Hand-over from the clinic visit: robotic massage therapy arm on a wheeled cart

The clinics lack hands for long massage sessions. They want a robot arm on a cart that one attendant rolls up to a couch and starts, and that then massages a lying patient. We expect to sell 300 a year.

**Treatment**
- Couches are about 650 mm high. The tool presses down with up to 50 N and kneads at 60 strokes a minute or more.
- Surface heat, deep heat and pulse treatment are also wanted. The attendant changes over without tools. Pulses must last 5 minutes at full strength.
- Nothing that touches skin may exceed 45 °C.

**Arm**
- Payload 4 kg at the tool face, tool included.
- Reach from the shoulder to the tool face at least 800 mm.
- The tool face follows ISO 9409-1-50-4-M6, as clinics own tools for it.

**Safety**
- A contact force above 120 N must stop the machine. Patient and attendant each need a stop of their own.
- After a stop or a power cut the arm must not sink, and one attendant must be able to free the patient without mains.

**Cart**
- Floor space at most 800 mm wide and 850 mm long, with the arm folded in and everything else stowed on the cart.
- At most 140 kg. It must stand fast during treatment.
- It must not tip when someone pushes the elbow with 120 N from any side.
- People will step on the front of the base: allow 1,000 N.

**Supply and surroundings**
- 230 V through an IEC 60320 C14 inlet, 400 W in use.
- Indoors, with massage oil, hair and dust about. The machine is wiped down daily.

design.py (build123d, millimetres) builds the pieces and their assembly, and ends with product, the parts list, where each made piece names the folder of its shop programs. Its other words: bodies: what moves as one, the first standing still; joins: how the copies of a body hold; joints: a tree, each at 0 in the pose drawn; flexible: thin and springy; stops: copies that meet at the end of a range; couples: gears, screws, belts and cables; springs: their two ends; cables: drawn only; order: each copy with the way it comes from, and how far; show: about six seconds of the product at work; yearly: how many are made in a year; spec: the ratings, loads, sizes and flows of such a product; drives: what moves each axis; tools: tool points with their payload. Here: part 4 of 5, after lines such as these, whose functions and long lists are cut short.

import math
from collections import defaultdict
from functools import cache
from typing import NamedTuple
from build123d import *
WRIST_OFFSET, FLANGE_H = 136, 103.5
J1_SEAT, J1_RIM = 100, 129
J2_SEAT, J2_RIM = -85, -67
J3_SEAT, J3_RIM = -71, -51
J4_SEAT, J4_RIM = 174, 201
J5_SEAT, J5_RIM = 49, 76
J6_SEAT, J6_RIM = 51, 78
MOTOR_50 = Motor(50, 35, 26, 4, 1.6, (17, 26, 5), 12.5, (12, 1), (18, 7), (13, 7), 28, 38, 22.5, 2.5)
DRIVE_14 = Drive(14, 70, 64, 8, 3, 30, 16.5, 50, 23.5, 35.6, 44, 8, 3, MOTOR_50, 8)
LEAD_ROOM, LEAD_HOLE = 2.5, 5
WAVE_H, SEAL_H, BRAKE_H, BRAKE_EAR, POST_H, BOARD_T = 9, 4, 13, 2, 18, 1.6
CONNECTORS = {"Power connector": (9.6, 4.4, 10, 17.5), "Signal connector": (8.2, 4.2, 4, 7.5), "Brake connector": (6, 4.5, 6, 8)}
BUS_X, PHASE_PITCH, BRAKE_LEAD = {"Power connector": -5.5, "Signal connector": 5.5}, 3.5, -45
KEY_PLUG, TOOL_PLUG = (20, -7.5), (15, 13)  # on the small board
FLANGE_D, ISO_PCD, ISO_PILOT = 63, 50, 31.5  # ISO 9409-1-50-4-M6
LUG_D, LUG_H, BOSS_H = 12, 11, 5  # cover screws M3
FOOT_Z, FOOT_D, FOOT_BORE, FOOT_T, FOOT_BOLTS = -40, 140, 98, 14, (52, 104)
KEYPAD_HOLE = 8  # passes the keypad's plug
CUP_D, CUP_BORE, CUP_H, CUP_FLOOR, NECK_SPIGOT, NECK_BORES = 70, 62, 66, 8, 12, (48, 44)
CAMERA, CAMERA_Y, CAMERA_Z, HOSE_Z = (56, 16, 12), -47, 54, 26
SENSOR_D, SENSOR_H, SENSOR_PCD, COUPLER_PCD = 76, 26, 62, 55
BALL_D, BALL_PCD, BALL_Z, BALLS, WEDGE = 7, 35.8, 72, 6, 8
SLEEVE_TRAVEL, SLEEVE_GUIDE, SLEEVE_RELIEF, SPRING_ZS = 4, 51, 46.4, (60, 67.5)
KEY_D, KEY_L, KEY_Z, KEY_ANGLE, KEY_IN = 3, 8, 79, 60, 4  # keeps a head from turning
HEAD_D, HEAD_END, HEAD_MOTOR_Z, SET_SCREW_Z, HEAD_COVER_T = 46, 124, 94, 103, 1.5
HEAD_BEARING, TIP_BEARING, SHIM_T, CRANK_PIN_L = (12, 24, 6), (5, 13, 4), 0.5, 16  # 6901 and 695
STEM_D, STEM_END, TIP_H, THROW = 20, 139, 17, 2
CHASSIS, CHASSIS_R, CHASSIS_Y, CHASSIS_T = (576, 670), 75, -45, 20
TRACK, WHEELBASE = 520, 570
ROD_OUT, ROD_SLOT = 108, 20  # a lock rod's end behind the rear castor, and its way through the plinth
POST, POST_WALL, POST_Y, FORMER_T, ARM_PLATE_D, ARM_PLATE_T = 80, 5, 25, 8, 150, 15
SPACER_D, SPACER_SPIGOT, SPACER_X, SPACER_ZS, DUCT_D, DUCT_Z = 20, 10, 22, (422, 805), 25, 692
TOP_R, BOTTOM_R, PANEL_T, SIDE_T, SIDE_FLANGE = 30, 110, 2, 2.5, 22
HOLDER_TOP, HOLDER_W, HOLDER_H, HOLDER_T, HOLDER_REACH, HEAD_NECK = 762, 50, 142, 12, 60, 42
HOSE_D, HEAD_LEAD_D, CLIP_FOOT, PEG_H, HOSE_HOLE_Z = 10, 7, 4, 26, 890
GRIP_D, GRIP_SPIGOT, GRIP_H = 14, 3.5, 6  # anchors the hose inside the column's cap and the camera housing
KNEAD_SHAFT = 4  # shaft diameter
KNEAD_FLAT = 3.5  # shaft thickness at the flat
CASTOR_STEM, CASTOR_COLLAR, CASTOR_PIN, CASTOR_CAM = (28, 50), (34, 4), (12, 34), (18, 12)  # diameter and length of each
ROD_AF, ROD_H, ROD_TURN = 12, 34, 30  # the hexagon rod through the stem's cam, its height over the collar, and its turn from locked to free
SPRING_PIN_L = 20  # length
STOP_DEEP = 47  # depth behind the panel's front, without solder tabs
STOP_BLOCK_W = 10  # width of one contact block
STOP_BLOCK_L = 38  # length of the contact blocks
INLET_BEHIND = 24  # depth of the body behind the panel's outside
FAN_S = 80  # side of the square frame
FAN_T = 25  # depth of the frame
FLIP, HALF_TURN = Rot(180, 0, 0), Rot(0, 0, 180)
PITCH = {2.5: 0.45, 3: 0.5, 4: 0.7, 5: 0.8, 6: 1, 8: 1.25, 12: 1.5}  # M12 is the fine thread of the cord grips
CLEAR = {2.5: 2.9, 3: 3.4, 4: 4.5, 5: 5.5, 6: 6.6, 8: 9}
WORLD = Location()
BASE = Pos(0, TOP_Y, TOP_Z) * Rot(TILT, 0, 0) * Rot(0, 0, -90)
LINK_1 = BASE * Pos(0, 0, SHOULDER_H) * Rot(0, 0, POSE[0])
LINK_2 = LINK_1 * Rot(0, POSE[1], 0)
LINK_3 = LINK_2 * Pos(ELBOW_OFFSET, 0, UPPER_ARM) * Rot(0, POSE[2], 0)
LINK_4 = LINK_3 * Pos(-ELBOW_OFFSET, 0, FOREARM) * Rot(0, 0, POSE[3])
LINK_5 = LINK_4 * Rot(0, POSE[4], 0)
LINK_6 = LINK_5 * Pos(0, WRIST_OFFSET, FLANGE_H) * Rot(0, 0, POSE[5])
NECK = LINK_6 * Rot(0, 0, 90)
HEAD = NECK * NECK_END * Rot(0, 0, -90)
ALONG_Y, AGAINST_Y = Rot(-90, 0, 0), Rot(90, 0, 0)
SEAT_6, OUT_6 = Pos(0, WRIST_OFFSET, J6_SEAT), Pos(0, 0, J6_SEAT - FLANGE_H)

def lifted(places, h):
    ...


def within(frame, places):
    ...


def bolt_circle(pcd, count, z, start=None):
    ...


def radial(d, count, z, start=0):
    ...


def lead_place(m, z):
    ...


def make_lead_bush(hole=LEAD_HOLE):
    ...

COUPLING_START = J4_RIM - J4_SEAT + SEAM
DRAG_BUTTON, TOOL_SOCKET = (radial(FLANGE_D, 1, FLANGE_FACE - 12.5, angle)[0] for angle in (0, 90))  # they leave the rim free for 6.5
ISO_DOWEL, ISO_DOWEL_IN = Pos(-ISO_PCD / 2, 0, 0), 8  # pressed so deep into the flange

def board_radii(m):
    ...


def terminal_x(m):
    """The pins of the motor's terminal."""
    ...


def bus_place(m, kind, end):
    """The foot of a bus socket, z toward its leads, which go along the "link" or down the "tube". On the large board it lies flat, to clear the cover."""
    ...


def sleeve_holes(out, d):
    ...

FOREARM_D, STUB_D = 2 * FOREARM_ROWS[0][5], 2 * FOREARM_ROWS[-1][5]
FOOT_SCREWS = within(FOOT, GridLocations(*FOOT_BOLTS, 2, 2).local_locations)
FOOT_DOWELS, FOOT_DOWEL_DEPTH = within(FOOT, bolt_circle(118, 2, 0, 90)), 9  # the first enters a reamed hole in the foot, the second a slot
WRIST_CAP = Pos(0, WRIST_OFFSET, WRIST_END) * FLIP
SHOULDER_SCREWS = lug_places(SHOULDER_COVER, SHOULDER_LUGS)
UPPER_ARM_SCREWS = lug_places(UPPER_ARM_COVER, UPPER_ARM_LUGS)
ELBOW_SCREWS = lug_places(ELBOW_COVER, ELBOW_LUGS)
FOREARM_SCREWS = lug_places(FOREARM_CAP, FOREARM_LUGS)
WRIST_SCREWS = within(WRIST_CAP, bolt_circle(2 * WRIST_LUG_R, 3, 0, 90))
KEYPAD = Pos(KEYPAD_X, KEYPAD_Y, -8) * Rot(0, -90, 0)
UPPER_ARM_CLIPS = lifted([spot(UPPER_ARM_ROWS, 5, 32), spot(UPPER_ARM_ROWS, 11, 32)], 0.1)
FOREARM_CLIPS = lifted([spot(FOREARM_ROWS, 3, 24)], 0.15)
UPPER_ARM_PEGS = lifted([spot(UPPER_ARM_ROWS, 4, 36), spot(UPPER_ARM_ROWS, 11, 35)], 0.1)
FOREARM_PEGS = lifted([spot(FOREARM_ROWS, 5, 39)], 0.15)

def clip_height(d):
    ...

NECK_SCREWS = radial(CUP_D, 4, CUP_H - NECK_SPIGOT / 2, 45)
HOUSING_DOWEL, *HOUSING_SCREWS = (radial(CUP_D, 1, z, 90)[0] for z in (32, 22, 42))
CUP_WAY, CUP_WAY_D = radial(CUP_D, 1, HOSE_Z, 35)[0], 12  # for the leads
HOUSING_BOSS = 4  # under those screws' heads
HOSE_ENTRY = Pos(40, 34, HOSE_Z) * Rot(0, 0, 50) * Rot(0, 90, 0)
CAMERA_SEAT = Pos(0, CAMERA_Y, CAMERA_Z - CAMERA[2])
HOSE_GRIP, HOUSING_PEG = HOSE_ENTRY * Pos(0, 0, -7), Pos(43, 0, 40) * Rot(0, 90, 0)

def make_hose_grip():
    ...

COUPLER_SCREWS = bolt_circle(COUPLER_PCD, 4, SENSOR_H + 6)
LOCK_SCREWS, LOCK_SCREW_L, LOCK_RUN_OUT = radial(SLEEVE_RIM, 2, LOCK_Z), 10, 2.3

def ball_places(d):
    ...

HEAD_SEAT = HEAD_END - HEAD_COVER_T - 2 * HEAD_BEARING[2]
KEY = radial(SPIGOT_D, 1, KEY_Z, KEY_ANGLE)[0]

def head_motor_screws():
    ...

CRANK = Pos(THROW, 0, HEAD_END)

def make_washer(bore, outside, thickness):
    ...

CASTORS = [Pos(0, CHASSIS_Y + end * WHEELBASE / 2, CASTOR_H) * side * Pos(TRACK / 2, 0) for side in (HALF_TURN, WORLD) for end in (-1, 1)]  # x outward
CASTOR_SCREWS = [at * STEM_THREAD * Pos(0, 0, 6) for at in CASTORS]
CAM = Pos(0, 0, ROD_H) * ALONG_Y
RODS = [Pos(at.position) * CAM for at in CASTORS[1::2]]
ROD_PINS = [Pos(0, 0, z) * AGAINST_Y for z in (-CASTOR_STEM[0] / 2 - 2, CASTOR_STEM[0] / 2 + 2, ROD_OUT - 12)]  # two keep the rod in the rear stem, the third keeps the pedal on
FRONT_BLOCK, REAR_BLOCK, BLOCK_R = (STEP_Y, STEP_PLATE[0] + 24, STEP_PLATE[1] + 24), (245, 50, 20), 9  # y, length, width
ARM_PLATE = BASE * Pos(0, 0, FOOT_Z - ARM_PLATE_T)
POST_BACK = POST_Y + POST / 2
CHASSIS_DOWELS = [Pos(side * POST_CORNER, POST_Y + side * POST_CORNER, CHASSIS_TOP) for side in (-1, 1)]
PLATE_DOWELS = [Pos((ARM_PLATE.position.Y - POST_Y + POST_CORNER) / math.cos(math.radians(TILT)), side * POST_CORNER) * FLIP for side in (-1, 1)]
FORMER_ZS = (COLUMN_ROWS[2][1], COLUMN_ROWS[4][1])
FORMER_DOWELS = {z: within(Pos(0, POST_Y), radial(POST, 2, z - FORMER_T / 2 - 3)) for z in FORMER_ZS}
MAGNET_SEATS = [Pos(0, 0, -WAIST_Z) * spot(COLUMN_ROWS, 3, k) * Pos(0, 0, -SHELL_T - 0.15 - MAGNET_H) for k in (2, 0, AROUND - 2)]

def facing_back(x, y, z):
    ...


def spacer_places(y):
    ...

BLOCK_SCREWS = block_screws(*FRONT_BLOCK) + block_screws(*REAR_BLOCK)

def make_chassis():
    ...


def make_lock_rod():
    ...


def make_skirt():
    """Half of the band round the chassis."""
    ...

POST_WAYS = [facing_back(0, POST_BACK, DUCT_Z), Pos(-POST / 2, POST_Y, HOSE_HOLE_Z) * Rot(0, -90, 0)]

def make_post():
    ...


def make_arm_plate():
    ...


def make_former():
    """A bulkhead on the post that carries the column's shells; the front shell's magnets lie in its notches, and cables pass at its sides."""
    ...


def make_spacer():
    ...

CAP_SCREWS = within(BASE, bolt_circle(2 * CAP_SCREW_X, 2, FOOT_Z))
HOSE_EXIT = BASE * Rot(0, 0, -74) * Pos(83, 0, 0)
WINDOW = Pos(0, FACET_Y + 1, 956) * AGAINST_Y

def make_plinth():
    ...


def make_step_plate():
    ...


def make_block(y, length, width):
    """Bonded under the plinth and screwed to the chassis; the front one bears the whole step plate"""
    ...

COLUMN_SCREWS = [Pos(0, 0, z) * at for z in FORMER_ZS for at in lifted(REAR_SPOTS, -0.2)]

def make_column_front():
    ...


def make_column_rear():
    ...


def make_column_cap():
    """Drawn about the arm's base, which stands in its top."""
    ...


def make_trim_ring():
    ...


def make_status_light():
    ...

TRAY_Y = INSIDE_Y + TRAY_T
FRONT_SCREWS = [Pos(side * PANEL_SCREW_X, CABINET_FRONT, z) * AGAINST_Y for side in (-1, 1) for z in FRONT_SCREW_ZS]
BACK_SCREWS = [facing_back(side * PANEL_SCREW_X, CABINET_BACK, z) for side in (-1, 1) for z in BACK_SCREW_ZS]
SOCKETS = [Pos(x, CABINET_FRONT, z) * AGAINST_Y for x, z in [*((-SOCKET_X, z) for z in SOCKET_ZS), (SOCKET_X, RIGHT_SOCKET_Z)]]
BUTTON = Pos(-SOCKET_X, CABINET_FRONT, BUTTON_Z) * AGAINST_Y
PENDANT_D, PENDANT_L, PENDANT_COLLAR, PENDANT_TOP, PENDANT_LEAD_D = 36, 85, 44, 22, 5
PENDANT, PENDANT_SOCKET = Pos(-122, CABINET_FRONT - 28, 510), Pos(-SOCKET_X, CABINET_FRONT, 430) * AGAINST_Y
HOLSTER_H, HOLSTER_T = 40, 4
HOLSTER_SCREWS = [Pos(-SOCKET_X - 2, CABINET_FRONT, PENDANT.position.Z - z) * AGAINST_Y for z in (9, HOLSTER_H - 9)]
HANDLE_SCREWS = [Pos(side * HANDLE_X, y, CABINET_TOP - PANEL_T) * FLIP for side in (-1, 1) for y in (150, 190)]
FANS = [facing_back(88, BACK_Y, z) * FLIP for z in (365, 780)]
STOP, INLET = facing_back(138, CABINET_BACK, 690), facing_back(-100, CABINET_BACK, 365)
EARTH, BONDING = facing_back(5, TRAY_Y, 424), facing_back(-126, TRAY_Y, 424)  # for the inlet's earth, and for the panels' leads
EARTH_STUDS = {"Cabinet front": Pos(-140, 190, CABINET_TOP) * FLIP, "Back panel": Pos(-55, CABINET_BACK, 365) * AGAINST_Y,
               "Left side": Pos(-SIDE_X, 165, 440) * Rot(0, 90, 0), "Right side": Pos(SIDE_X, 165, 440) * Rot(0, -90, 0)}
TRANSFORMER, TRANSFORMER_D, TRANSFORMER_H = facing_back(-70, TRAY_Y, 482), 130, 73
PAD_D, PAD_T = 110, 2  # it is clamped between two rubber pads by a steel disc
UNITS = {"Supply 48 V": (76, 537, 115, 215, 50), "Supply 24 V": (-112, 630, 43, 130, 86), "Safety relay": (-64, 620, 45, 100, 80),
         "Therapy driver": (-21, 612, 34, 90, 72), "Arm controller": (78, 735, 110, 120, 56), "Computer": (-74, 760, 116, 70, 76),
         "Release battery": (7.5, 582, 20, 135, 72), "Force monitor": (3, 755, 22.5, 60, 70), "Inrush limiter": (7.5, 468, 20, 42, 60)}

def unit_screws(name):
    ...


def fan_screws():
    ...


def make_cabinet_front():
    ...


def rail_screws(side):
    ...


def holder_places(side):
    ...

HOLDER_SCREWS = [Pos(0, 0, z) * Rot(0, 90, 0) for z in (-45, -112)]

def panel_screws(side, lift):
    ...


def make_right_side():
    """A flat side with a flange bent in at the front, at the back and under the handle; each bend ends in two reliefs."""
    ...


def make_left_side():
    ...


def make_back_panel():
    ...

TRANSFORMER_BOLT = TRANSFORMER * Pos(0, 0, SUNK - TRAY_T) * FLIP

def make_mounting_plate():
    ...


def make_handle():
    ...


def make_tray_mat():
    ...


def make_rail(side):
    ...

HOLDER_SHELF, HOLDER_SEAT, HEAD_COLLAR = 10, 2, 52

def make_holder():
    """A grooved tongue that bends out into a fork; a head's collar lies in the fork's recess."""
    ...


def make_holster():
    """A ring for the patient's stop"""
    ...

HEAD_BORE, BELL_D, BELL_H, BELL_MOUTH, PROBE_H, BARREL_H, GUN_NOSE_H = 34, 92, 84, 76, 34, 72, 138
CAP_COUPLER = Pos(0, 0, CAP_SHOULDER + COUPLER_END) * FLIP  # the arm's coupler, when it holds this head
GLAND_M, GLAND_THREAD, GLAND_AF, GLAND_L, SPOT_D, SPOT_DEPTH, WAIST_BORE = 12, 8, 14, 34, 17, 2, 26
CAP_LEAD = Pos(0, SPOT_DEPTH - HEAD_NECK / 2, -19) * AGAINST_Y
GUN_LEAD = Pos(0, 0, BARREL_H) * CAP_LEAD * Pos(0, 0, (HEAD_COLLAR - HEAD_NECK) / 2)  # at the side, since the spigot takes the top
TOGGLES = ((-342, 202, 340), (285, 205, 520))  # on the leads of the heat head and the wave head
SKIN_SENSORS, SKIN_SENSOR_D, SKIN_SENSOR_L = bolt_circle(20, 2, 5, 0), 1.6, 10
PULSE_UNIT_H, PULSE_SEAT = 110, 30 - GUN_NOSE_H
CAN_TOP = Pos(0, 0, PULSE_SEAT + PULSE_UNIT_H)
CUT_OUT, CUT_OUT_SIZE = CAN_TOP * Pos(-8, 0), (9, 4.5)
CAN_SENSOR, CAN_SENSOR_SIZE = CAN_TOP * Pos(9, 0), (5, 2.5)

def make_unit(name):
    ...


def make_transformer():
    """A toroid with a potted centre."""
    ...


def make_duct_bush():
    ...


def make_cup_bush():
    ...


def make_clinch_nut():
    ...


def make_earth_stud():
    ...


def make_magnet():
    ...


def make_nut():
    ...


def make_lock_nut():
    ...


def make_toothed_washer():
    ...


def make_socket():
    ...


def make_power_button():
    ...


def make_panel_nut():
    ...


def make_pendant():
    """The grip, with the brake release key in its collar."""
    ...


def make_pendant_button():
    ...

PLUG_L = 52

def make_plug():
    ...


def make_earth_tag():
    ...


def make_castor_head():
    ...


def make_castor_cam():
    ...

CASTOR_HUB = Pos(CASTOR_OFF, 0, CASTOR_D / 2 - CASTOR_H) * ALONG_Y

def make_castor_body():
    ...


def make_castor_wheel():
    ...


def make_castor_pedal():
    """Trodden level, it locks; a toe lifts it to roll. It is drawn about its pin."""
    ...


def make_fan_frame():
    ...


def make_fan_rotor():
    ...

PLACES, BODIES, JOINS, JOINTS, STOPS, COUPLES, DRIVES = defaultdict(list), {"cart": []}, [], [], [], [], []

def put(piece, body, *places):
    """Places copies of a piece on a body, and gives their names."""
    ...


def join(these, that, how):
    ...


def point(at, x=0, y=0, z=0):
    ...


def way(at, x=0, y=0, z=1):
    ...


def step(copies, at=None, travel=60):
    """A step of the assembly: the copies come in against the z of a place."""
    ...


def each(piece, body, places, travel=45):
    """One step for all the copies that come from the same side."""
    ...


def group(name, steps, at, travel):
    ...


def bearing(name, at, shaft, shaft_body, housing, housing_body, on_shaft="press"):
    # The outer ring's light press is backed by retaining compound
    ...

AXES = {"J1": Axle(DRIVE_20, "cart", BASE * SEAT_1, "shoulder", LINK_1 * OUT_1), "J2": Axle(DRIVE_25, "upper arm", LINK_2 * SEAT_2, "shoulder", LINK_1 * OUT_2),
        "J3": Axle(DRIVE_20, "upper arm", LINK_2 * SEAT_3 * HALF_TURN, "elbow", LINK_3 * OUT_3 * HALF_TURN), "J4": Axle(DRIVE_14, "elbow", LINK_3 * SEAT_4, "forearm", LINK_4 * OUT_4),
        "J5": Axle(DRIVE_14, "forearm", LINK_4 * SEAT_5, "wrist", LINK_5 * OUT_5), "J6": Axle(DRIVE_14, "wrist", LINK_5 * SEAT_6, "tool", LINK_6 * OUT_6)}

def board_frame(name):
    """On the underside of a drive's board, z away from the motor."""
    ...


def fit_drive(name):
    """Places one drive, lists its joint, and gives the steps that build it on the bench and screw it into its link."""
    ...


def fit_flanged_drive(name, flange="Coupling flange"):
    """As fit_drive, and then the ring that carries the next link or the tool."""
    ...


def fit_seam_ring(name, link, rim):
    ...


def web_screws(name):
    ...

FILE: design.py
def sleeve_screws(name, band, link, d):
    _, _, _, turns, out = AXES[name]
    return [*each("Countersunk screw M4x12", turns, [b.at for b in sleeve_holes(out, d)], 20),
            {"put": join(put(band, turns, out * Pos(0, 0, COUPLING_START)), link, "press"), "in_place": "opened"}]


def fit_cover(piece, body, link, screws, at=WORLD):
    return [step(put(piece, body, link * at), link * screws[0], 90), *each("Screw M3x10", body, within(link, lifted(screws, BOSS_H)))]


def fit_dowels(places, piece, depth):
    return [step(join(put("Dowel 6x14", "cart", at), piece, "press"), at, 20) for at in lifted(places, -depth)]


def fit_castor(head, cam, place):
    """One unit, which swivels and rolls until its cam locks it."""
    name, fork = f"castor {len(PLACES['Castor body']) + 1}", Pos(place.position) * Rot(0, 0, 90)
    parts = [head, cam, *put("Castor body", name, fork)]
    JOINTS.append({"name": name, "type": "hinge", "on": "cart", "moves": name, "at": point(fork, z=-CASTOR_COLLAR[1]), "axis": way(fork), "holds_by": [parts[2], head]})
    for side, hub in (("left", fork * CASTOR_HUB), ("right", fork * CASTOR_HUB * FLIP)):
        wheel = f"{name} {side} wheel"
        parts += put("Castor wheel", wheel, hub)
        JOINTS.append({"name": wheel, "type": "hinge", "on": name, "moves": wheel, "at": point(hub), "axis": way(hub), "holds_by": [parts[-1], parts[2]]})
    return step(parts, FLIP, 90)


def fit_castors(name, castors, at, pedal_turn):
    """The two castors of one side, and their lock."""
    heads, cams, bar = put("Castor head", "cart", *castors), put("Castor cam", name, *castors), put("Lock rod", name, at)
    pedal = put("Castor pedal", name, at * Pos(ROD_PINS[-1].position) * pedal_turn)
    pins = join(put("Spring pin 3x20", name, *within(at, lifted(ROD_PINS, SPRING_PIN_L / 2))), bar, "press")
    JOINTS.append({"name": name, "type": "hinge", "on": "cart", "moves": name, "at": point(at), "axis": way(castors[0] * CAM), "range": [0, ROD_TURN], "holds_by": [cams[1], heads[1]]})
    STOPS.extend({"joint": name, "at": end, "between": [cams[1], heads[1]]} for end in (0, ROD_TURN))
    return [*map(fit_castor, heads, cams, castors), step(bar, at, WHEELBASE + ROD_OUT), step(pedal, at), step(pins, WORLD, 30)]


def fit_cart():
    chassis, post = put("Chassis plate", "cart", WORLD), put("Post", "cart", WORLD)
    plate, plinth = join(put("Arm plate", "cart", ARM_PLATE), post, "weld"), put("Plinth", "cart", WORLD)
    blocks = join(put("Front block", "cart", WORLD) + put("Rear block", "cart", WORLD), plinth, "glue")
    skirts = join(put("Skirt", "cart", Pos(0, CHASSIS_Y), Pos(0, CHASSIS_Y) * HALF_TURN), chassis, "weld")
    return [
        step(chassis), step(skirts[:1], AGAINST_Y, 330), step(skirts[1:], ALONG_Y, 330),
        *fit_dowels(CHASSIS_DOWELS, chassis, 7), step(join(post, chassis, "weld"), WORLD),  # MAG fillet welds
        *[s for z, pins in FORMER_DOWELS.items() for s in (*fit_dowels(pins, post, 6), step(join(put("Former", "cart", Pos(0, 0, z)), post, "weld"), WORLD, 650))],
        *group("arm plate", [step(plate), *fit_dowels(within(ARM_PLATE, PLATE_DOWELS), plate, 9)], BASE, 60),
        step(join(put("Spacer", "cart", *spacer_places(POST_BACK)), post, "weld"), ALONG_Y),
        *fit_castors("left lock", CASTORS[:2], RODS[0], WORLD), *fit_castors("right lock", CASTORS[2:], RODS[1], HALF_TURN), *each("Screw M6x16", "cart", CASTOR_SCREWS),
        {"group": "plinth", "steps": [step(plinth), step(blocks, FLIP, 200), step(join(put("Step plate", "cart", WORLD), blocks, "glue"), WORLD)]},
        {"put": ["@plinth"], "path": [[0, 0, 70], [0, 4, 0], [0, 0, 445], [0, -11, 0], [0, 0, 550]]},
        *each("Plinth screw", "cart", BLOCK_SCREWS),
        step(join(put("Dowel 6x14", "cart", *within(BASE, lifted(FOOT_DOWELS, -7))), plate, "press"), BASE),
        # J1 and its leads go into the base on the bench, through the open top; the base's screws are reached with the column's front shell off
        *group("arm base", [step(put("Arm base", "cart", BASE)), *fit_drive("J1")], BASE, 60), *each("Screw M8x30", "cart", within(BASE, lifted(FOOT_SCREWS, ARM_PLATE_T)), 35)]


def fit_column():
    front, cap = put("Column front", "cart", WORLD), put("Column cap", "cart", BASE)
    magnets = [step(join(join(put("Magnet", "cart", at), front, "glue"), [f"Former-{k + 1}"], "magnet"), at * FLIP, 20) for k, z in enumerate(FORMER_ZS) for at in within(Pos(0, 0, z), MAGNET_SEATS)]
    return [
        *[step(join(put("Duct bush", "cart", at), ["Post-1"], "press"), at, 20) for at in POST_WAYS],  # the bushes snap in; their barbs are not drawn
        step(put("Column rear", "cart", WORLD), ALONG_Y, 120), *each("Countersunk screw M4x10", "cart", COLUMN_SCREWS),
        *group("column front", [step(front), *magnets], AGAINST_Y, 120),
        *group("column cap", [step(cap), step(join(put("Hose grip", "cart", HOSE_EXIT * Pos(0, 0, -4.1)), cap, "glue"), BASE * FLIP, 20)], BASE, 220), *each("Screw M4x35", "cart", lifted(CAP_SCREWS, 22)),
        step(join(put("Trim ring", "cart", BASE), cap, "glue"), BASE, 170), step(join(put("Status light", "cart", WINDOW), cap, "glue"), WINDOW)]


def fit_earth_stud(panel, thickness):
    at = EARTH_STUDS[panel]
    return [step(join(put("Earth stud", "cart", at), [f"{panel}-1"], "press"), at * FLIP, 20),
            *(step(put(piece, "cart", at * Pos(0, 0, thickness + z)), at, 20) for piece, z in (("Toothed washer", 0), ("Earth tag", 1.5), ("Nut M4", 2.5)))]


def fit_electrics():
    """The mounting plate is fitted out and wired on the bench; its own four screws stay free."""
    plate = put("Mounting plate", "cart", WORLD)
    steps, z = [step(plate), *each("Countersunk screw M8x100", "cart", [TRANSFORMER_BOLT], 110)], 0
    for piece, height in (("Transformer pad", PAD_T), ("Transformer", TRANSFORMER_H), ("Transformer pad", PAD_T), ("Transformer disc", PAD_T), ("Lock nut M8", 0)):
        steps += each(piece, "cart", lifted([TRANSFORMER], z), 100)
        z += height
    steps += [step(join(put("Duct bush", "cart", facing_back(0, TRAY_Y, DUCT_Z)), plate, "press"), ALONG_Y),
              *each("Toothed washer", "cart", [EARTH, BONDING]), *each("Earth tag", "cart", lifted([EARTH, BONDING], 1.5)), *each("Button screw M4x8", "cart", lifted([EARTH, BONDING], 2.5))]
    for name, (x, z, *_) in UNITS.items():
        steps += [*each(name, "cart", [facing_back(x, TRAY_Y, z)], 150), *each("Button screw M4x8", "cart", lifted(unit_screws(name), 2.5))]
    return steps

def fit_cabinet():
    front = put("Cabinet front", "cart", WORLD)
    steps = [*group("cabinet front", [
        step(front), *fit_earth_stud("Cabinet front", PANEL_T), step(join(put("Tray mat", "cart", WORLD), front, "glue"), WORLD),
        *each("Head socket", "cart", SOCKETS), *each("Pendant socket", "cart", [PENDANT_SOCKET]), *each("Power button", "cart", [BUTTON]),
        step(put("Panel nut", "cart", *lifted([*SOCKETS, PENDANT_SOCKET, BUTTON], -PANEL_T)), ALONG_Y),
        step(put("Holster", "cart", WORLD), AGAINST_Y), *each("Button screw M4x12", "cart", lifted(HOLSTER_SCREWS, HOLSTER_T)),
        *each("Nut M4", "cart", [at * FLIP for at in lifted(HOLSTER_SCREWS, -PANEL_T)])], ALONG_Y, 80),
        *group("electrics", fit_electrics(), ALONG_Y, 150), *each("Washer M6", "cart", spacer_places(TRAY_Y), 120), *each("Screw M6x25", "cart", spacer_places(TRAY_Y + 1.6), 120)]
    for side, hand in ((-1, "Left"), (1, "Right")):
        out, holders = Rot(0, 90 * side, 0), holder_places(side)
        steps += group(f"{hand} side", [
            step(put(f"{hand} side", "cart", WORLD)), *fit_earth_stud(f"{hand} side", SIDE_T),
            *[step(join(put("Clinch nut", "cart", at * FLIP), [f"{hand} side-1"], "press"), at * FLIP, 10) for at in panel_screws(side, -PANEL_T - SIDE_T)],
            step(put(f"{hand} rail", "cart", WORLD), out), *each("Button screw M4x12", "cart", rail_screws(side)),
            step(put("Holder", "cart", *holders), out), *each("Button screw M4x16", "cart", [h * at for h in holders for at in lifted(HOLDER_SCREWS, 7)])], out, 60)
    back = put("Back panel", "cart", WORLD)
    handle_screws = [{"put": put("Button screw M4x10", "cart", at), "path": [[0, 0, -25], [math.copysign(25, -at.position.X), 0, 0], [0, 140, 0]]} for at in lifted(HANDLE_SCREWS, SIDE_T)]
    fans = (FANS[0] * Pos(0, 0, FAN_T) * Rot(0, 180, 0), FANS[1])  # in below, out above
    return [*steps, *each("Button screw M4x8", "cart", FRONT_SCREWS), step(put("Handle", "cart", WORLD), WORLD), *handle_screws, *group("back", [
        step(back), *fit_earth_stud("Back panel", PANEL_T), *[step(put("Fan frame", "cart", at) + put("Fan rotor", "cart", at), AGAINST_Y) for at in fans], *each("Fan screw", "cart", fan_screws()),
        step(join(put("Mains inlet", "cart", INLET), back, "snap") + put("Mains switch", "cart", INLET), ALONG_Y),
        step(put("Stop button body", "cart", STOP) + put("Stop button head", "cart", STOP), ALONG_Y),
        step(put("Stop button nut", "cart", STOP), AGAINST_Y), step(put("Stop button contacts", "cart", STOP), AGAINST_Y)], ALONG_Y, 90),
        *each("Button screw M4x8", "cart", BACK_SCREWS)]


def fit_arm():
    shoulder, upper, elbow = put("Shoulder", "shoulder", LINK_1), put("Upper arm", "upper arm", LINK_2), put("Elbow", "elbow", LINK_3)
    forearm, wrist = put("Forearm", "forearm", LINK_4), put("Wrist", "wrist", LINK_5)
    return [
        fit_seam_ring("J1", ["Arm base-1"], J1_RIM - J1_SEAT), step(shoulder, LINK_1), *web_screws("J1"),
        *group("upper arm", [step(upper), *fit_drive("J2"), fit_seam_ring("J2", upper, J2_RIM - J2_SEAT)], LINK_2 * AGAINST_Y, 60), *web_screws("J2"),
        *fit_drive("J3"), fit_seam_ring("J3", upper, J3_RIM - J3_SEAT), step(elbow, LINK_3 * ALONG_Y), *web_screws("J3"),
        fit_seam_ring("J4", elbow, J4_RIM - J4_SEAT), *fit_flanged_drive("J4"), step(forearm, LINK_4), *sleeve_screws("J4", "Forearm band", forearm, FOREARM_D),
        fit_seam_ring("J5", forearm, J5_RIM - J5_SEAT), *fit_flanged_drive("J5"), step(wrist, LINK_5 * ALONG_Y), *sleeve_screws("J5", "Wrist band", wrist, STUB_D),
        fit_seam_ring("J6", wrist, J6_RIM - J6_SEAT), *fit_flanged_drive("J6", "Tool flange"),
        *[step(join(put(piece, "tool", LINK_6 * OUT_6 * at), ["Tool flange-1"], "glue"), LINK_6 * OUT_6 * at) for piece, at in (("Guiding button", DRAG_BUTTON), ("Tool socket", TOOL_SOCKET))],
        step(join(put("Keypad bush", "forearm", LINK_4 * KEYPAD * Pos(-15, 0, -0.1)), forearm, "press"), LINK_4 * KEYPAD),
        step(join(put("Keypad", "forearm", LINK_4 * KEYPAD), forearm, "glue"), LINK_4 * KEYPAD),
        *fit_cover("Shoulder cover", "shoulder", LINK_1, SHOULDER_SCREWS), *fit_cover("Upper arm cover", "upper arm", LINK_2, UPPER_ARM_SCREWS),
        *fit_cover("Elbow cover", "elbow", LINK_3, ELBOW_SCREWS), *fit_cover("Forearm cap", "forearm", LINK_4, FOREARM_SCREWS),
        *fit_cover("Wrist cap", "wrist", LINK_5, WRIST_SCREWS, WRIST_CAP),
        *[s for piece, clips in (("Hose clip", CLIPS), ("Lead clip", PEGS)) for body, at in clips for s in each(piece, body, [at]) + each("Button screw M3x8", body, lifted([at], CLIP_FOOT))]]


def fit_key(body, coupler, piece):
    at = coupler * KEY * Pos(0, 0, -KEY_IN)
    return step(join(put("Dowel 3x8", body, at), piece, "press"), at, 20)


def fit_massage_head():
    """Each bearing is pressed in by its outer ring; spindle and crank pin then slide into the inner rings, with retaining compound, so that no force passes the balls."""
    body, spindle, motor_at, crank = put("Head body", "tool", HEAD), put("Spindle", "crank", HEAD), HEAD * Pos(0, 0, HEAD_MOTOR_Z), HEAD * CRANK
    gearbox, shaft = put("Head gearbox", "tool", motor_at), put("Head motor shaft", "crank", motor_at)
    spigot = join(put("Head spigot", "tool", HEAD), body, "press")
    sleeve, stud = join(put("Motor sleeve", "tool", HEAD), spigot, "glue"), put("Tip stud", "kneading tip", crank)
    pin = join(put("Crank pin", "crank", crank), spindle, "press")
    JOINTS.append({"name": "knead", "type": "hinge", "on": "tool", "moves": "crank", "at": point(HEAD, z=HEAD_SEAT), "axis": way(HEAD)})
    JOINTS.append({"name": "tip", "type": "hinge", "on": "crank", "moves": "kneading tip", "at": point(crank, z=SHIM_T + TIP_BEARING[2]), "axis": way(HEAD), "holds_by": "load"})
    # 50 N on the tip, with friction 0.5, asks 0.05 N m at the crank; the driver limits the current to the peak.
    DRIVES.append({"joint": "knead", "by": gearbox + shaft, "rated": 0.25, "peak": 0.4, "speed": 540})
    return [
        step(body), step(spigot, HEAD * FLIP, 20), fit_key("tool", HEAD, spigot),
        step(gearbox + put("Head motor", "tool", motor_at) + shaft, HEAD * FLIP, 90), *each("Screw M2.5x6", "tool", within(HEAD, head_motor_screws())),
        step(sleeve, HEAD * FLIP), step(join(put("Motor plug", "tool", HEAD), sleeve, "glue"), HEAD * FLIP),
        *[step(bearing("Bearing 6901", HEAD * Pos(0, 0, HEAD_SEAT + k * HEAD_BEARING[2]), spindle, "crank", body, "tool", "glue"), HEAD) for k in (0, 1)],
        *group("crank", [step(spindle), step(pin, HEAD)], HEAD, 60), *each("Set screw M3x4", "crank", within(HEAD, radial(2 * (KNEAD_FLAT - KNEAD_SHAFT / 2 + 4), 1, SET_SCREW_Z))),
        step(join(put("Bearing cover", "tool", HEAD), body, "glue"), HEAD), step(put("Shim ring", "crank", crank), HEAD),
        *group("tip", [step(stud), *[step(bearing("Bearing 695", crank * Pos(0, 0, SHIM_T + k * TIP_BEARING[2]), pin, "crank", stud, "kneading tip", "glue"), HEAD * FLIP) for k in (1, 0)]], HEAD, 30),
        step(join(put("Tip", "kneading tip", HEAD * Pos(THROW, 0, STEM_END)), stud, "press"), HEAD)]


def fit_tool():
    cup, housing, coupler = put("Tool cup", "tool", LINK_6), put("Camera housing", "tool", LINK_6), put("Coupler", "tool", HEAD)
    sleeve, seats = put("Lock sleeve", "lock sleeve", HEAD), within(HEAD, ball_places(BALL_PCD))
    balls, dowel = put("Lock ball", "tool", *seats), LINK_6 * HOUSING_DOWEL * Pos(0, 0, -3.5)
    JOINTS.append({"name": "unlock", "type": "slide", "on": "tool", "moves": "lock sleeve", "at": point(HEAD, z=BALL_Z), "axis": way(HEAD), "range": [-SLEEVE_TRAVEL, 0]})
    STOPS.extend([{"joint": "unlock", "at": -SLEEVE_TRAVEL, "between": sleeve + coupler}, {"joint": "unlock", "at": 0, "between": sleeve + balls[:1]}])

    def aside(copies, places, far):
        return {copy: [round(far * v, 4) for v in way(at)] for copy, at in zip(copies, places)}

    return [
        step(join(put("Dowel 6x14", "tool", LINK_6 * ISO_DOWEL * Pos(0, 0, -ISO_DOWEL_IN)), ["Tool flange-1"], "press"), LINK_6, 20),
        *group("tool cup", [step(cup), step(join(put("Cup bush", "tool", LINK_6 * CUP_WAY), cup, "press"), LINK_6 * CUP_WAY)], LINK_6, 30),
        *each("Screw M6x16", "tool", within(LINK_6, bolt_circle(ISO_PCD, 4, CUP_FLOOR)), 80),
        *group("camera", [step(housing), step(join(put("Camera", "tool", LINK_6 * CAMERA_SEAT), housing, "glue"), LINK_6),
                          step(join(put("Hose grip", "tool", LINK_6 * HOSE_GRIP), housing, "glue"), LINK_6 * HOSE_GRIP * FLIP, 40)], LINK_6, 80),
        step(join(put("Dowel 3x8", "tool", dowel), cup, "press"), dowel, 20), *each("Button screw M4x8", "tool", within(LINK_6, lifted(HOUSING_SCREWS, HOUSING_BOSS))),
        step(put("Neck", "tool", NECK), LINK_6), *each("Countersunk screw M4x10", "tool", within(LINK_6, lifted(NECK_SCREWS, -0.3))),
        step(put("Force sensor", "tool", HEAD), HEAD), *each("Screw M4x16", "tool", within(HEAD, bolt_circle(SENSOR_PCD, 4, 8, 0))),
        *group("coupler", [step(coupler), step(join(put("Contact block", "tool", HEAD), coupler, "glue"), HEAD, 70)], HEAD, 60), *each("Screw M4x12", "tool", within(HEAD, COUPLER_SCREWS), 70),
        step(put("Sleeve spring", "tool", HEAD), HEAD), *[step([ball], at, 20) for ball, at in zip(balls, seats)],
        {**step(sleeve, HEAD), "aside": aside(balls, seats, -0.5)}, *each("Lock screw", "lock sleeve", within(HEAD, LOCK_SCREWS)),
        {"group": "massage head", "steps": fit_massage_head()},
        {**step(["@massage head"], HEAD, 70), "aside": {**aside(balls, seats, 1.6), **aside(BODIES["lock sleeve"], [HEAD] * 3, -SLEEVE_TRAVEL)}}]


def fit_heads():
    bell, probe, gun = PARKED
    shell, body, nose, barrel = put("Bell", "cart", bell), put("Probe body", "cart", probe), put("Gun nose", "cart", gun), put("Gun barrel", "cart", gun)
    plate = join(put("Heat plate", "cart", bell * Pos(0, 0, -BELL_H)), shell, "glue")
    caps = [join(put("Head cap", "cart", at), under, "glue") for at, under in ((bell, shell), (probe, body))]
    face, gun_top = probe * Pos(0, 0, -PROBE_H), gun * Pos(0, 0, BARREL_H)
    electrode, gun_cap = join(put("Electrode", "cart", face), body, "glue"), join(put("Gun cap", "cart", gun_top), barrel, "glue")
    insulator = join(put("Insulator", "cart", face), electrode, "glue")
    for k, collar in enumerate([*caps, barrel]):
        join(collar, [f"Holder-{k + 1}"], "rests")
    sensors = join(put("Skin thermistor", "cart", *within(face, SKIN_SENSORS)), insulator, "glue")
    can = join(put("Pulse unit", "cart", gun * Pos(0, 0, PULSE_SEAT)), nose, "glue")
    guards = join(put("Thermal cut-out", "cart", gun * CUT_OUT) + put("Coil thermistor", "cart", gun * CAN_SENSOR), can, "glue")
    return [
        {"group": "heat head", "steps": [step(plate), step(join(put("Heater", "cart", bell * Pos(0, 0, -BELL_H - 6)), plate, "glue"), WORLD), step(shell, WORLD),
                                         *each("Cord grip", "cart", [bell * CAP_LEAD]), step(caps[0], WORLD), fit_key("cart", bell * CAP_COUPLER, caps[0])]},
        {"put": ["@heat head"], "path": [[0, 0, HOLDER_SEAT + 1], [-80, 0, 0]]},
        {"group": "deep heat head", "steps": [step(body), step(electrode, FLIP), *group("insulator", [step(insulator), step(sensors, WORLD, 20)], FLIP, 60),
                                              step(join(put("Centre electrode", "cart", face), insulator, "glue"), FLIP),
                                              *each("Cord grip", "cart", [probe * CAP_LEAD]), step(caps[1], WORLD), fit_key("cart", probe * CAP_COUPLER, caps[1])]},
        {"put": ["@deep heat head"], "path": [[0, 0, HOLDER_SEAT + 1], [80, 0, 0]]},
        *group("wave head", [step(nose), step(can, WORLD, 170), step(guards, WORLD), step(join(barrel, nose, "glue"), WORLD),
                             *each("Cord grip", "cart", [gun * GUN_LEAD]), step(gun_cap, WORLD), fit_key("cart", gun_top * CAP_COUPLER, gun_cap)], WORLD, 170),
        *each("Lead toggle", "cart", [Pos(place) for place in TOGGLES]),
        *[step(join(put("Head plug", "cart", SOCKETS[k]), [f"Head socket-{k + 1}"], "press"), AGAINST_Y) for k in PLUGGED],  # the plugs latch
        step(join(put("Pendant plug", "cart", PENDANT_SOCKET), ["Pendant socket-1"], "press"), AGAINST_Y),
        step(join(put("Pendant grip", "cart", PENDANT), ["Holster-1"], "rests") + put("Pendant button", "cart", PENDANT * Pos(0, 0, PENDANT_TOP)), WORLD, 105)]


CLIPS = [*(("upper arm", LINK_2 * at) for at in UPPER_ARM_CLIPS), *(("forearm", LINK_4 * at) for at in FOREARM_CLIPS)]
PEGS = [*(("upper arm", LINK_2 * at) for at in UPPER_ARM_PEGS), *(("forearm", LINK_4 * at) for at in FOREARM_PEGS)]
PARKED = [Pos((at * Pos(HOLDER_REACH, 0, -HOLDER_SEAT)).position) * Rot(0, 0, turn) for at, turn in zip(holder_places(-1) + holder_places(1), (-120, 0, 90))]
PLUGGED = (0, 1, 3)
# All screws in the arm and the tool get medium thread locker.
ORDER = [*fit_cart(), *fit_column(), *fit_cabinet(), *fit_arm(), *fit_tool(), *fit_heads()]


# ================================================================ cables
def via(body, at, place, heading):
    return [body, point(at, *place), way(at, *heading)]


def cable(d, finish, *through):
    return {"d": d, "finish": finish, "through": list(through)}


def pair(d, finish, route):
    """Feed and return side by side; the route is given its offset from their middle."""
    return [cable(d, colour, *route(0.55 * d * side)) for side, colour in ((1, finish), (-1, "black plastic"))]


def fixed(*points):
    return [via("cart", WORLD, place, heading) for place, heading in points]


XP, XM, YP, YM, ZP, ZM = (1, 0, 0), (-1, 0, 0), (0, 1, 0), (0, -1, 0), (0, 0, 1), (0, 0, -1)


class Core(NamedTuple):
    """A lead of the harness: its connector, and its x in the plug and in the cable tubes."""
    kind: str
    pin: float
    lane: float
    d: float
    finish: str


CORES = (Core("Power connector", -1.5, -3.1, 1.8, "red plastic"), Core("Power connector", 1.5, -1.1, 1.8, "black plastic"), Core("Signal connector", 0, 1.8, 3, "violet plastic"))


def on_board(name, *points, at=WORLD):
    return [via(AXES[name].held, board_frame(name) * at, place, heading) for place, heading in points]


def from_plug(name, core, end):
    return on_board(name, ((core.pin, 0, CONNECTORS[core.kind][3]), ZP), at=bus_place(AXES[name].drive.motor, core.kind, end))


def arrive(name, core):
    return backward(from_plug(name, core, "link"))


def through_drive(name, core):
    """From the board, over its centre hole and down the cable tube."""
    g, _, _, turns, out = AXES[name]
    x, length = (BUS_X[core.kind] + core.pin + core.lane) / 2, CONNECTORS[core.kind][3]
    bend = ((x, 10, length + 12), YM) if g.motor is MOTOR_50 else ((x, -3 * core.d, 3 * core.d), YP)
    return [*from_plug(name, core, "tube"), *on_board(name, bend, ((core.lane, 0, 0), ZM)), via(turns, out, (core.lane, 0, g.hub_end), ZP)]


def backward(points):
    return [[body, place, [-v for v in heading]] for body, place, heading in reversed(points)]


def terminal(name, dx=0, dz=0):
    x, z, _, _, depth = UNITS[name]
    return x + dx, TRAY_Y + depth, z + dz


def jumper(d, finish, a, b):
    """A lead between two terminals that face the cabinet's back."""
    run = Vector(b[0] - a[0], 0, b[2] - a[2]).normalized()
    y, turn = max(a[1], b[1]) + 16, run * 15
    return cable(d, finish, *fixed((a, YP), ((a[0] + turn.X, y, a[2] + turn.Z), run), ((b[0] - turn.X, y, b[2] - turn.Z), run), (b, YM)))


def through_duct(x, y, z):
    """From the cabinet into the post."""
    return fixed(((x, y, z), YM), ((x, POST_BACK - POST_WALL, z), YM), ((x, POST_Y, z + 45), ZP))


def up_the_post(start, x, dz):
    """From a terminal, through the duct and up inside the post."""
    z = DUCT_Z + dz
    return [*fixed((start, YP), (((start[0] + x) / 2, start[1] + 28, (start[2] + z) / 2), (x - start[0], 0, z - start[2]))), *through_duct(x, start[1] - 10, z), *fixed(((x, POST_Y + 8, 930), ZP))]


def harness(core):
    """One lead from the controller through all six joints; its plugs pass the cable tubes."""
    x, pin = core.lane, BUS_X[core.kind] + core.pin
    loop = CONNECTORS[core.kind][3] + 8
    return [cable(core.d, core.finish, *route) for route in (
        [*up_the_post(terminal("Arm controller", -25 + 2 * x, -45), x, -7), via("cart", BASE, (0, x, FOOT_Z), ZP), *on_board("J1", ((pin, 45, 14), ZM)), *arrive("J1", core)],
        [*through_drive("J1", core), via("shoulder", LINK_1, (x, 0, -30), ZP), *backward(through_drive("J2", core))],
        [*from_plug("J2", core, "link"), via("upper arm", LINK_2, (8, pin / 2 - 122, 200), (0.15, 0, 1)), *arrive("J3", core)],
        [*through_drive("J3", core), via("elbow", LINK_3, (-12, 12 + x, 36), (-0.5, 0.2, 1)), *arrive("J4", core)],
        [*through_drive("J4", core), via("forearm", LINK_4, (x, 0, -90), ZP), via("forearm", LINK_4, (pin, -loop, -31), ZP), *arrive("J5", core)],
        [*through_drive("J5", core), via("wrist", LINK_5, (pin, WRIST_OFFSET + 9, -loop), YP), *arrive("J6", core)])]


def drive_leads(name):
    """Round the edge of the drive's own board: the three phases, which are threaded bare and end in a terminal, and the brake's pair."""
    g = AXES[name].drive
    m, rear = g.motor, -BRAKE_EAR - POST_H
    hole, edge = lead_place(m, 0).position.X, board_radii(m)[0] - 1.3
    plug, top = m.post_r - 3, BOARD_T + CONNECTORS["Brake connector"][3]
    phases = [on_board(name, *(((hole + x, 0.9 * k, z), ZP) for z in (rear + g.rear - g.wall - LEAD_ROOM, rear + 1)), ((-edge, 2.6 * k, -1), ZP), ((terminal_x(m) - 3.5, PHASE_PITCH * k, BOARD_T + 3), XP))
              for k, x in ((-1, 0.5), (0, -1.05), (1, 0.5))]
    return [*(cable(1.7, "orange plastic", *route) for route in phases),
            *pair(1.1, "blue plastic", lambda s: on_board(name, ((m.brake_d / 2, s, rear + 4), XP), ((edge, s, -7), ZP), ((edge, s, 0), ZP), ((plug + 2 + s, 7, top), ZP),
                                                          ((plug + s, 3.5, top + 3.4), YM), ((plug, s, top), ZM), at=Rot(0, 0, BRAKE_LEAD)))]


HOSE_END = (0, TRAY_Y + 45, DUCT_Z + 4)  # in the cabinet; its leads go on from here, each to its own unit


def hose():
    clips = [via(body, at, (0, 0, clip_height(HOSE_D)), XP) for body, at in CLIPS]
    return cable(HOSE_D, "white plastic", *through_duct(*HOSE_END), *fixed(((0, POST_Y, 850), ZP), ((-POST / 2, POST_Y, HOSE_HOLE_Z), XM)),
                 via("cart", HOSE_EXIT, (0, 0, -58), ZP), via("cart", HOSE_EXIT, (0, 0, 4), ZP), via("cart", BASE, (88, -52, 44), (1, 0.7, 0.4)),
                 via("shoulder", LINK_1, (30, -100, -84), (-1, -0.6, 0.2)), via("upper arm", LINK_2, (-56, -138, -42), (-0.6, 0, 1)), clips[0],
                 via("upper arm", LINK_2, (-54, -126, 240), (0.12, 0, 1)), clips[1], via("elbow", LINK_3, (-74, -120, 60), (-0.15, 0.1, 1)),
                 via("elbow", LINK_3, (-84, -96, 190), (0, 0.3, 1)), clips[2], via("forearm", LINK_4, (70, -50, -50), (1, 0.1, 0.1)),
                 via("tool", LINK_6, (10, 105, 50), (1, 0, 0)), via("tool", LINK_6 * HOSE_ENTRY, (0, 0, 45), (0, -0.6, -1)), via("tool", LINK_6 * HOSE_GRIP, (0, 0, -GRIP_H), ZM))


def tool_leads():
    entry = via("tool", LINK_6 * HOSE_GRIP, (0, 0, -GRIP_H), ZM)
    inside = [via("tool", LINK_6 * Rot(0, 0, 35), (CUP_BORE / 2, 0, HOSE_Z), XM), via("tool", LINK_6, (0, 0, CUP_H), ZP)]

    def to_flange(at, x, y):
        """From two pins of a plug on J6's board, down the cable tube and over its hub."""
        flange, lane = LINK_6 * OUT_6, math.copysign(1.3, y)
        return pair(1.1, "white plastic", lambda s: [
            *on_board("J6", ((x + 2 * s, y, BOARD_T), ZP), ((x / 2 + s, y / 2, 18), (-x, -y, 0)), ((s, lane, 0), ZM)),
            via("tool", flange, (s, lane, DRIVE_14.hub_end - 4), ZP),
            *(via("tool", flange * at, (-rise, s, r - FLANGE_D / 2), heading) for r, rise, heading in ((6.5, 8, ZP), (11.5, 5.1, (1, 0, 0.5)), (16.5, 0.8, ZP), (FLANGE_D / 2 - 8, 0, ZP)))])

    return [cable(3, "black plastic", entry, via("tool", LINK_6, (41, 0, 20), YM), via("tool", LINK_6, (30, -38, 22), (-0.6, -0.7, 0.4)), via("tool", LINK_6 * CAMERA_SEAT, (22, 2, 0), ZP)),
            cable(3, "grey plastic", entry, *inside, via("tool", HEAD, (0, 13, 0), ZP)),
            cable(3, "yellow plastic", entry, *inside, via("tool", HEAD, (0, -13, 0), ZP)),
            *pair(1.5, "red plastic", lambda s: [entry, *inside, via("tool", HEAD, (s, 0, 0), ZP), via("tool", HEAD, (6 * s, 0, SENSOR_H), ZP)]),
            *to_flange(DRAG_BUTTON, *KEY_PLUG), *to_flange(TOOL_SOCKET, *TOOL_PLUG),
            *pair(1, "white plastic", lambda s: [via("forearm", LINK_4 * KEYPAD, (s - 15, 0, 0), ZM), via("forearm", LINK_4, (-25, 12, s - 23), YM), via("forearm", LINK_4, (-18, -13, s - 10), (1, -0.4, 0.6)),
                                                 via("forearm", LINK_4, (10, -14, s - 7), XP), *on_board("J5", ((KEY_PLUG[0] + 2 * s, KEY_PLUG[1], BOARD_T), ZM))])]


def hank(x, y, z, r, turns, pitch):
    """Loops about x; the lead comes down at their back, and goes up at their front."""
    return [via("cart", Pos(x + pitch * k / 4, y, z) * Rot(-90 * k, 0, 0), (0, r, 0), ZM) for k in range(4 * turns + 3)]


def head_leads():
    """Each head's lead is 1.9 to 2.4 m long, and so follows the arm in its clips; the patient's stop has 3 m."""
    bell, probe, gun = PARKED
    plugs = [via("cart", SOCKETS[k], (0, 0, PLUG_L), ZM) for k in PLUGGED]

    def gripped(at):
        return [via("cart", at, (0, 0, z), ZP) for z in (-GLAND_THREAD, GLAND_L)]

    def core(at, x, y=0):
        return via("cart", at, (x, y, -GLAND_THREAD), ZM)

    def sensor_pair(lead, lane, sensor, height):
        return pair(0.6, "white plastic", lambda s: [core(lead, lane + s, -1.5), via("cart", sensor, (s, 0, height), ZM)])

    face, cut_out = probe * Pos(0, 0, -PROBE_H), gun * CUT_OUT * Pos(0, 0, CUT_OUT_SIZE[1])
    return [cable(HEAD_LEAD_D, "light grey plastic", *gripped(bell * CAP_LEAD), *fixed(((-358, 212, 680), ZM), (TOGGLES[0], ZM)), *hank(-340, 115, 290, 85, 2, 8),
                  *fixed(((-195, 20, 520), (0.3, 0, 1)), ((-168, 14, 680), ZP)), plugs[1]),
            cable(HEAD_LEAD_D, "light grey plastic", *gripped(gun * GUN_LEAD), *fixed(((355, 198, 778), ZM), ((325, 205, 660), (-0.4, 0, -1)), (TOGGLES[1], ZM)), *hank(270, 135, 320, 70, 1, -8)[:-1],
                  *fixed(((190, 0, 290), (-0.7, -1, 0.3)), ((0, -115, 350), XM), ((-125, 0, 560), ZP), ((-148, 14, 660), ZP)), plugs[0]),
            cable(HEAD_LEAD_D, "light grey plastic", *gripped(probe * CAP_LEAD), *fixed(((264, 45, 700), ZM), ((275, 80, 480), ZM)), *hank(330, 10, 290, 85, 2, -8),
                  *fixed(((135, -10, 520), (-0.2, 0.1, 1)), ((145, 5, 715), ZP)), plugs[2]),
            cable(PENDANT_LEAD_D, "light grey plastic", via("cart", PENDANT, (0, 0, -PENDANT_L - 15), ZM), *hank(PENDANT.position.X, PENDANT.position.Y - 42, 350, 42, 10, -5.5),
                  via("cart", PENDANT_SOCKET, (0, 0, PLUG_L), ZM)),
            *pair(1.6, "red plastic", lambda s: [core(bell * CAP_LEAD, s), via("cart", bell, (s, 0, -30), ZM), via("cart", bell, (5 * s, 0, -BELL_H - 2), ZM)]),
            *pair(1.6, "red plastic", lambda s: [core(gun * GUN_LEAD, -s), via("cart", cut_out, (0, -2, 0), ZM) if s > 0 else via("cart", gun * CAN_TOP, (2, -6, 0), ZM)]),
            cable(1.6, "red plastic", via("cart", cut_out, (0, 2, 0), ZP), via("cart", cut_out, (5.5, 5, 6), (11, 6, 0)), via("cart", gun * CAN_TOP, (3, 8, 0), ZM)),
            *sensor_pair(gun * GUN_LEAD, 2, gun * CAN_SENSOR, CAN_SENSOR_SIZE[1]),
            *pair(1.6, "red plastic", lambda s: [core(probe * CAP_LEAD, s), via("cart", face, (s, 0, 6), ZM) if s > 0 else via("cart", face, (s, 13.5, 4), (0, 1, -1))]),
            *(lead for lane, at in zip((2, -2), SKIN_SENSORS) for lead in sensor_pair(probe * CAP_LEAD, lane, face * at, 1))]


def cabinet_leads():
    def winding(angle):
        return point(TRANSFORMER * Rot(0, 0, angle), PAD_D / 2 + 4, 0, TRANSFORMER_H - 2)

    def from_front(start, at):
        return jumper(3, "grey plastic", start, point(at, z=-20))

    def to_fan(start, fan, side):
        x, y, z = point(fan, -FAN_S / 2, side, 2)
        return pair(1.4, "red plastic", lambda s: [via("cart", Pos(0, 0, s), *p) for p in ((start, YP), ((start[0] + 20, y - 12, start[2]), XP), ((x, y, z), XP))])

    def bond(panel, thickness, *between):
        return cable(2.5, "green plastic", via("cart", BONDING, (0, 9, 2.5), ZP), *fixed(*between), via("cart", EARTH_STUDS[panel], (0, 9, thickness + 2.5), ZM))

    inlet = point(INLET, 0, 8, -INLET_BEHIND)
    return [
        cable(5, "brown plastic", *fixed((inlet, YM), ((-80, 175, 362), (1, 0, 0.4)), ((-10, 185, 405), (0.6, 0, 1)), ((7.5, 185, 432), ZP), (terminal("Inrush limiter", 0, -16), YM))),
        jumper(5, "brown plastic", terminal("Inrush limiter", 0, -4), winding(60)),
        cable(3, "green plastic", *fixed((inlet, YM), ((-40, 130, 400), (1, -0.4, 0)), (point(EARTH, 0, 9, 2.5), YM))),
        bond("Left side", SIDE_T, ((-140, 160, 425), (-0.4, 1, 0.4))), bond("Right side", SIDE_T, ((-100, 140, 400), XP), ((110, 168, 410), XP)),
        bond("Back panel", PANEL_T, ((-110, 140, 375), (1, 0, -1)), ((-20, 150, 345), XP), ((0, 165, 375), ZP), ((-35, 180, 385), XM)), bond("Cabinet front", PANEL_T, ((-165, 140, 470), ZP), ((-165, 150, 790), ZP)),
        jumper(3, "red plastic", terminal("Supply 24 V", 0, 24), terminal("Arm controller", -40, -20)),
        jumper(5, "brown plastic", winding(0), terminal("Supply 48 V", -30, -55)), jumper(5, "brown plastic", winding(-120), terminal("Supply 24 V", 0, -52)),
        jumper(5, "red plastic", terminal("Supply 48 V", -30, 0), terminal("Safety relay", 0, -42)), jumper(5, "red plastic", terminal("Safety relay", 10, 42), terminal("Arm controller", 20, -50)),
        jumper(3, "red plastic", terminal("Supply 24 V", 0, 40), terminal("Safety relay", -10, 32)), jumper(3, "red plastic", terminal("Supply 24 V", 0, 56), terminal("Computer", -35, -24)),
        jumper(3, "red plastic", terminal("Safety relay", 5, -32), terminal("Therapy driver", 0, -36)), jumper(4, "blue plastic", terminal("Computer", 48, -24), terminal("Arm controller", -40, 5)),
        jumper(4, "blue plastic", terminal("Computer", 0, -26), terminal("Therapy driver", -8, 38)),
        cable(4, "yellow plastic", *fixed((point(STOP, -STOP_BLOCK_W / 2, STOP_BLOCK_L / 2, 8 - STOP_DEEP), ZM), ((100, 200, 652), XM), ((-50, 205, 662), XM), (terminal("Safety relay", -8, 44), YM))),
        jumper(4, "yellow plastic", point(PENDANT_SOCKET, -3, 0, -20), terminal("Safety relay", -12, -42)), jumper(3, "red plastic", point(PENDANT_SOCKET, 3, 0, -20), terminal("Release battery", 0, 45)),
        jumper(3, "red plastic", terminal("Supply 24 V", 8, -10), terminal("Release battery", 0, 36)), jumper(3, "red plastic", terminal("Release battery", 0, 58), terminal("Arm controller", 0, -52)),
        jumper(3, "yellow plastic", HOSE_END, terminal("Force monitor", 4, -18)), jumper(4, "yellow plastic", terminal("Force monitor", -4, -22), terminal("Safety relay", 2, 44)),
        jumper(3, "red plastic", terminal("Supply 24 V", 12, 60), terminal("Force monitor", 0, 22)),
        jumper(3, "grey plastic", HOSE_END, terminal("Computer", 30, -28)), jumper(3, "black plastic", HOSE_END, terminal("Computer", 16, -28)),
        jumper(3, "red plastic", HOSE_END, terminal("Therapy driver", -4, 12)),
        *[from_front(terminal("Therapy driver", 8, 26 + 5 * k), at) for k, at in enumerate(SOCKETS)], from_front(terminal("Computer", -38, 24), BUTTON),
        *to_fan(terminal("Supply 24 V", 6, -44), FANS[0], 30), *to_fan(terminal("Supply 24 V", 6, 48), FANS[1], -30),
        *pair(1.2, "grey plastic", lambda s: [
            *up_the_post(terminal("Arm controller", -20, s - 30), 8, s - 2)[:-1], *fixed(((-s, POST_Y - 8, 860), ZP), ((-POST / 2, POST_Y - 8, HOSE_HOLE_Z - s), XM), ((-52, -25, 905 - s), (0.3, -1, 0.2))),
            via("cart", WINDOW, (s, 0, -14), ZP), via("cart", WINDOW, (s, 0, 0), ZP)])]


def threads(bores):
    return [{"male": False, "d": b.d, "pitch": PITCH[b.d], "from": point(b.at), "to": point(b.at, z=-b.thread)} for b in bores if b.thread]


def thread(male, d, pitch, z0, z1):
    return {"male": male, "d": d, "pitch": pitch, "from": [0, 0, z0], "to": [0, 0, z1]}


def kneading(angle):
    """The crank turns, and the skin keeps the tip from turning with it."""
    return {"knead": angle, "tip": -angle}


if __name__ == "__main__":
    assembly = Compound(children=[
        *[at * make_chassis() for at in PLACES["Chassis plate"]],  # Chassis plate
        *[at * make_skirt() for at in PLACES["Skirt"]],  # Skirt
        *[at * make_post() for at in PLACES["Post"]],  # Post
        *[at * make_arm_plate() for at in PLACES["Arm plate"]],  # Arm plate
        *[at * make_former() for at in PLACES["Former"]],  # Former
        *[at * make_spacer() for at in PLACES["Spacer"]],  # Spacer
        *[at * make_castor_head() for at in PLACES["Castor head"]],  # Castor head
        *[at * make_castor_cam() for at in PLACES["Castor cam"]],  # Castor cam
        *[at * make_castor_body() for at in PLACES["Castor body"]],  # Castor body
        *[at * make_castor_wheel() for at in PLACES["Castor wheel"]],  # Castor wheel
        *[at * make_castor_pedal() for at in PLACES["Castor pedal"]],  # Castor pedal
        *[at * make_lock_rod() for at in PLACES["Lock rod"]],  # Lock rod
        *[at * make_plinth() for at in PLACES["Plinth"]],  # Plinth
        *[at * make_step_plate() for at in PLACES["Step plate"]],  # Step plate
        *[at * make_column_front() for at in PLACES["Column front"]],  # Column front
        *[at * make_column_rear() for at in PLACES["Column rear"]],  # Column rear
        *[at * make_column_cap() for at in PLACES["Column cap"]],  # Column cap

        *[at * make_block(*FRONT_BLOCK) for at in PLACES["Front block"]],  # Front block
        *[at * make_block(*REAR_BLOCK) for at in PLACES["Rear block"]],  # Rear block
        *[at * make_trim_ring() for at in PLACES["Trim ring"]],  # Trim ring
        *[at * make_status_light() for at in PLACES["Status light"]],  # Status light
        *[at * make_cabinet_front() for at in PLACES["Cabinet front"]],  # Cabinet front
        *[at * make_left_side() for at in PLACES["Left side"]],  # Left side
        *[at * make_right_side() for at in PLACES["Right side"]],  # Right side
        *[at * make_back_panel() for at in PLACES["Back panel"]],  # Back panel
        *[at * make_mounting_plate() for at in PLACES["Mounting plate"]],  # Mounting plate
        *[at * make_handle() for at in PLACES["Handle"]],  # Handle
        *[at * make_tray_mat() for at in PLACES["Tray mat"]],  # Tray mat
        *[at * make_rail(-1) for at in PLACES["Left rail"]],  # Left rail
        *[at * make_rail(1) for at in PLACES["Right rail"]],  # Right rail
        *[at * make_holder() for at in PLACES["Holder"]],  # Holder
        *[at * make_holster() for at in PLACES["Holster"]],  # Holster
        *[at * make_unit("Supply 48 V") for at in PLACES["Supply 48 V"]],  # Supply 48 V
        *[at * make_unit("Supply 24 V") for at in PLACES["Supply 24 V"]],  # Supply 24 V
        *[at * make_unit("Safety relay") for at in PLACES["Safety relay"]],  # Safety relay
        *[at * make_unit("Therapy driver") for at in PLACES["Therapy driver"]],  # Therapy driver
        *[at * make_unit("Arm controller") for at in PLACES["Arm controller"]],  # Arm controller
        *[at * make_unit("Computer") for at in PLACES["Computer"]],  # Computer
        *[at * make_unit("Release battery") for at in PLACES["Release battery"]],  # Release battery
        *[at * make_unit("Force monitor") for at in PLACES["Force monitor"]],  # Force monitor
        *[at * make_unit("Inrush limiter") for at in PLACES["Inrush limiter"]],  # Inrush limiter
        *[at * make_transformer() for at in PLACES["Transformer"]],  # Transformer
        *[at * make_washer(CLEAR[8], PAD_D, PAD_T) for at in PLACES["Transformer pad"]],  # Transformer pad
        *[at * make_washer(CLEAR[8], PAD_D, PAD_T) for at in PLACES["Transformer disc"]],  # Transformer disc
        *[at * make_duct_bush() for at in PLACES["Duct bush"]],  # Duct bush
        *[at * make_lead_bush() for at in PLACES["Lead bush"]],  # Lead bush
        *[at * make_lead_bush(KEYPAD_HOLE) for at in PLACES["Keypad bush"]],  # Keypad bush
        *[at * make_toothed_washer() for at in PLACES["Toothed washer"]],  # Toothed washer
        *[at * make_cup_bush() for at in PLACES["Cup bush"]],  # Cup bush
        *[at * make_hose_grip() for at in PLACES["Hose grip"]],  # Hose grip
        *[at * make_clinch_nut() for at in PLACES["Clinch nut"]],  # Clinch nut
        *[at * make_earth_stud() for at in PLACES["Earth stud"]],  # Earth stud
        *[at * make_nut() for at in PLACES["Nut M4"]],  # Nut M4
        *[at * make_lock_nut() for at in PLACES["Lock nut M8"]],  # Lock nut M8
        *[at * make_washer(6.4, 12, 1.6) for at in PLACES["Washer M6"]],  # Washer M6
        *[at * make_magnet() for at in PLACES["Magnet"]],  # Magnet
        *[at * make_earth_tag() for at in PLACES["Earth tag"]],  # Earth tag
        *[at * make_socket() for at in PLACES["Head socket"]],  # Head socket
        *[at * make_power_button() for at in PLACES["Power button"]],  # Power button
        *[at * make_panel_nut() for at in PLACES["Panel nut"]],  # Panel nut
        *[at * make_plug() for at in PLACES["Head plug"]],  # Head plug
        *[at * make_pendant() for at in PLACES["Pendant grip"]],  # Pendant grip
        *[at * make_pendant_button() for at in PLACES["Pendant button"]],  # Pendant button
        *[at * make_socket() for at in PLACES["Pendant socket"]],  # Pendant socket
        *[at * make_plug() for at in PLACES["Pendant plug"]],  # Pendant plug
        *[at * make_fan_frame() for at in PLACES["Fan frame"]],  # Fan frame
        *[at * make_fan_rotor() for at in PLACES["Fan rotor"]],  # Fan rotor
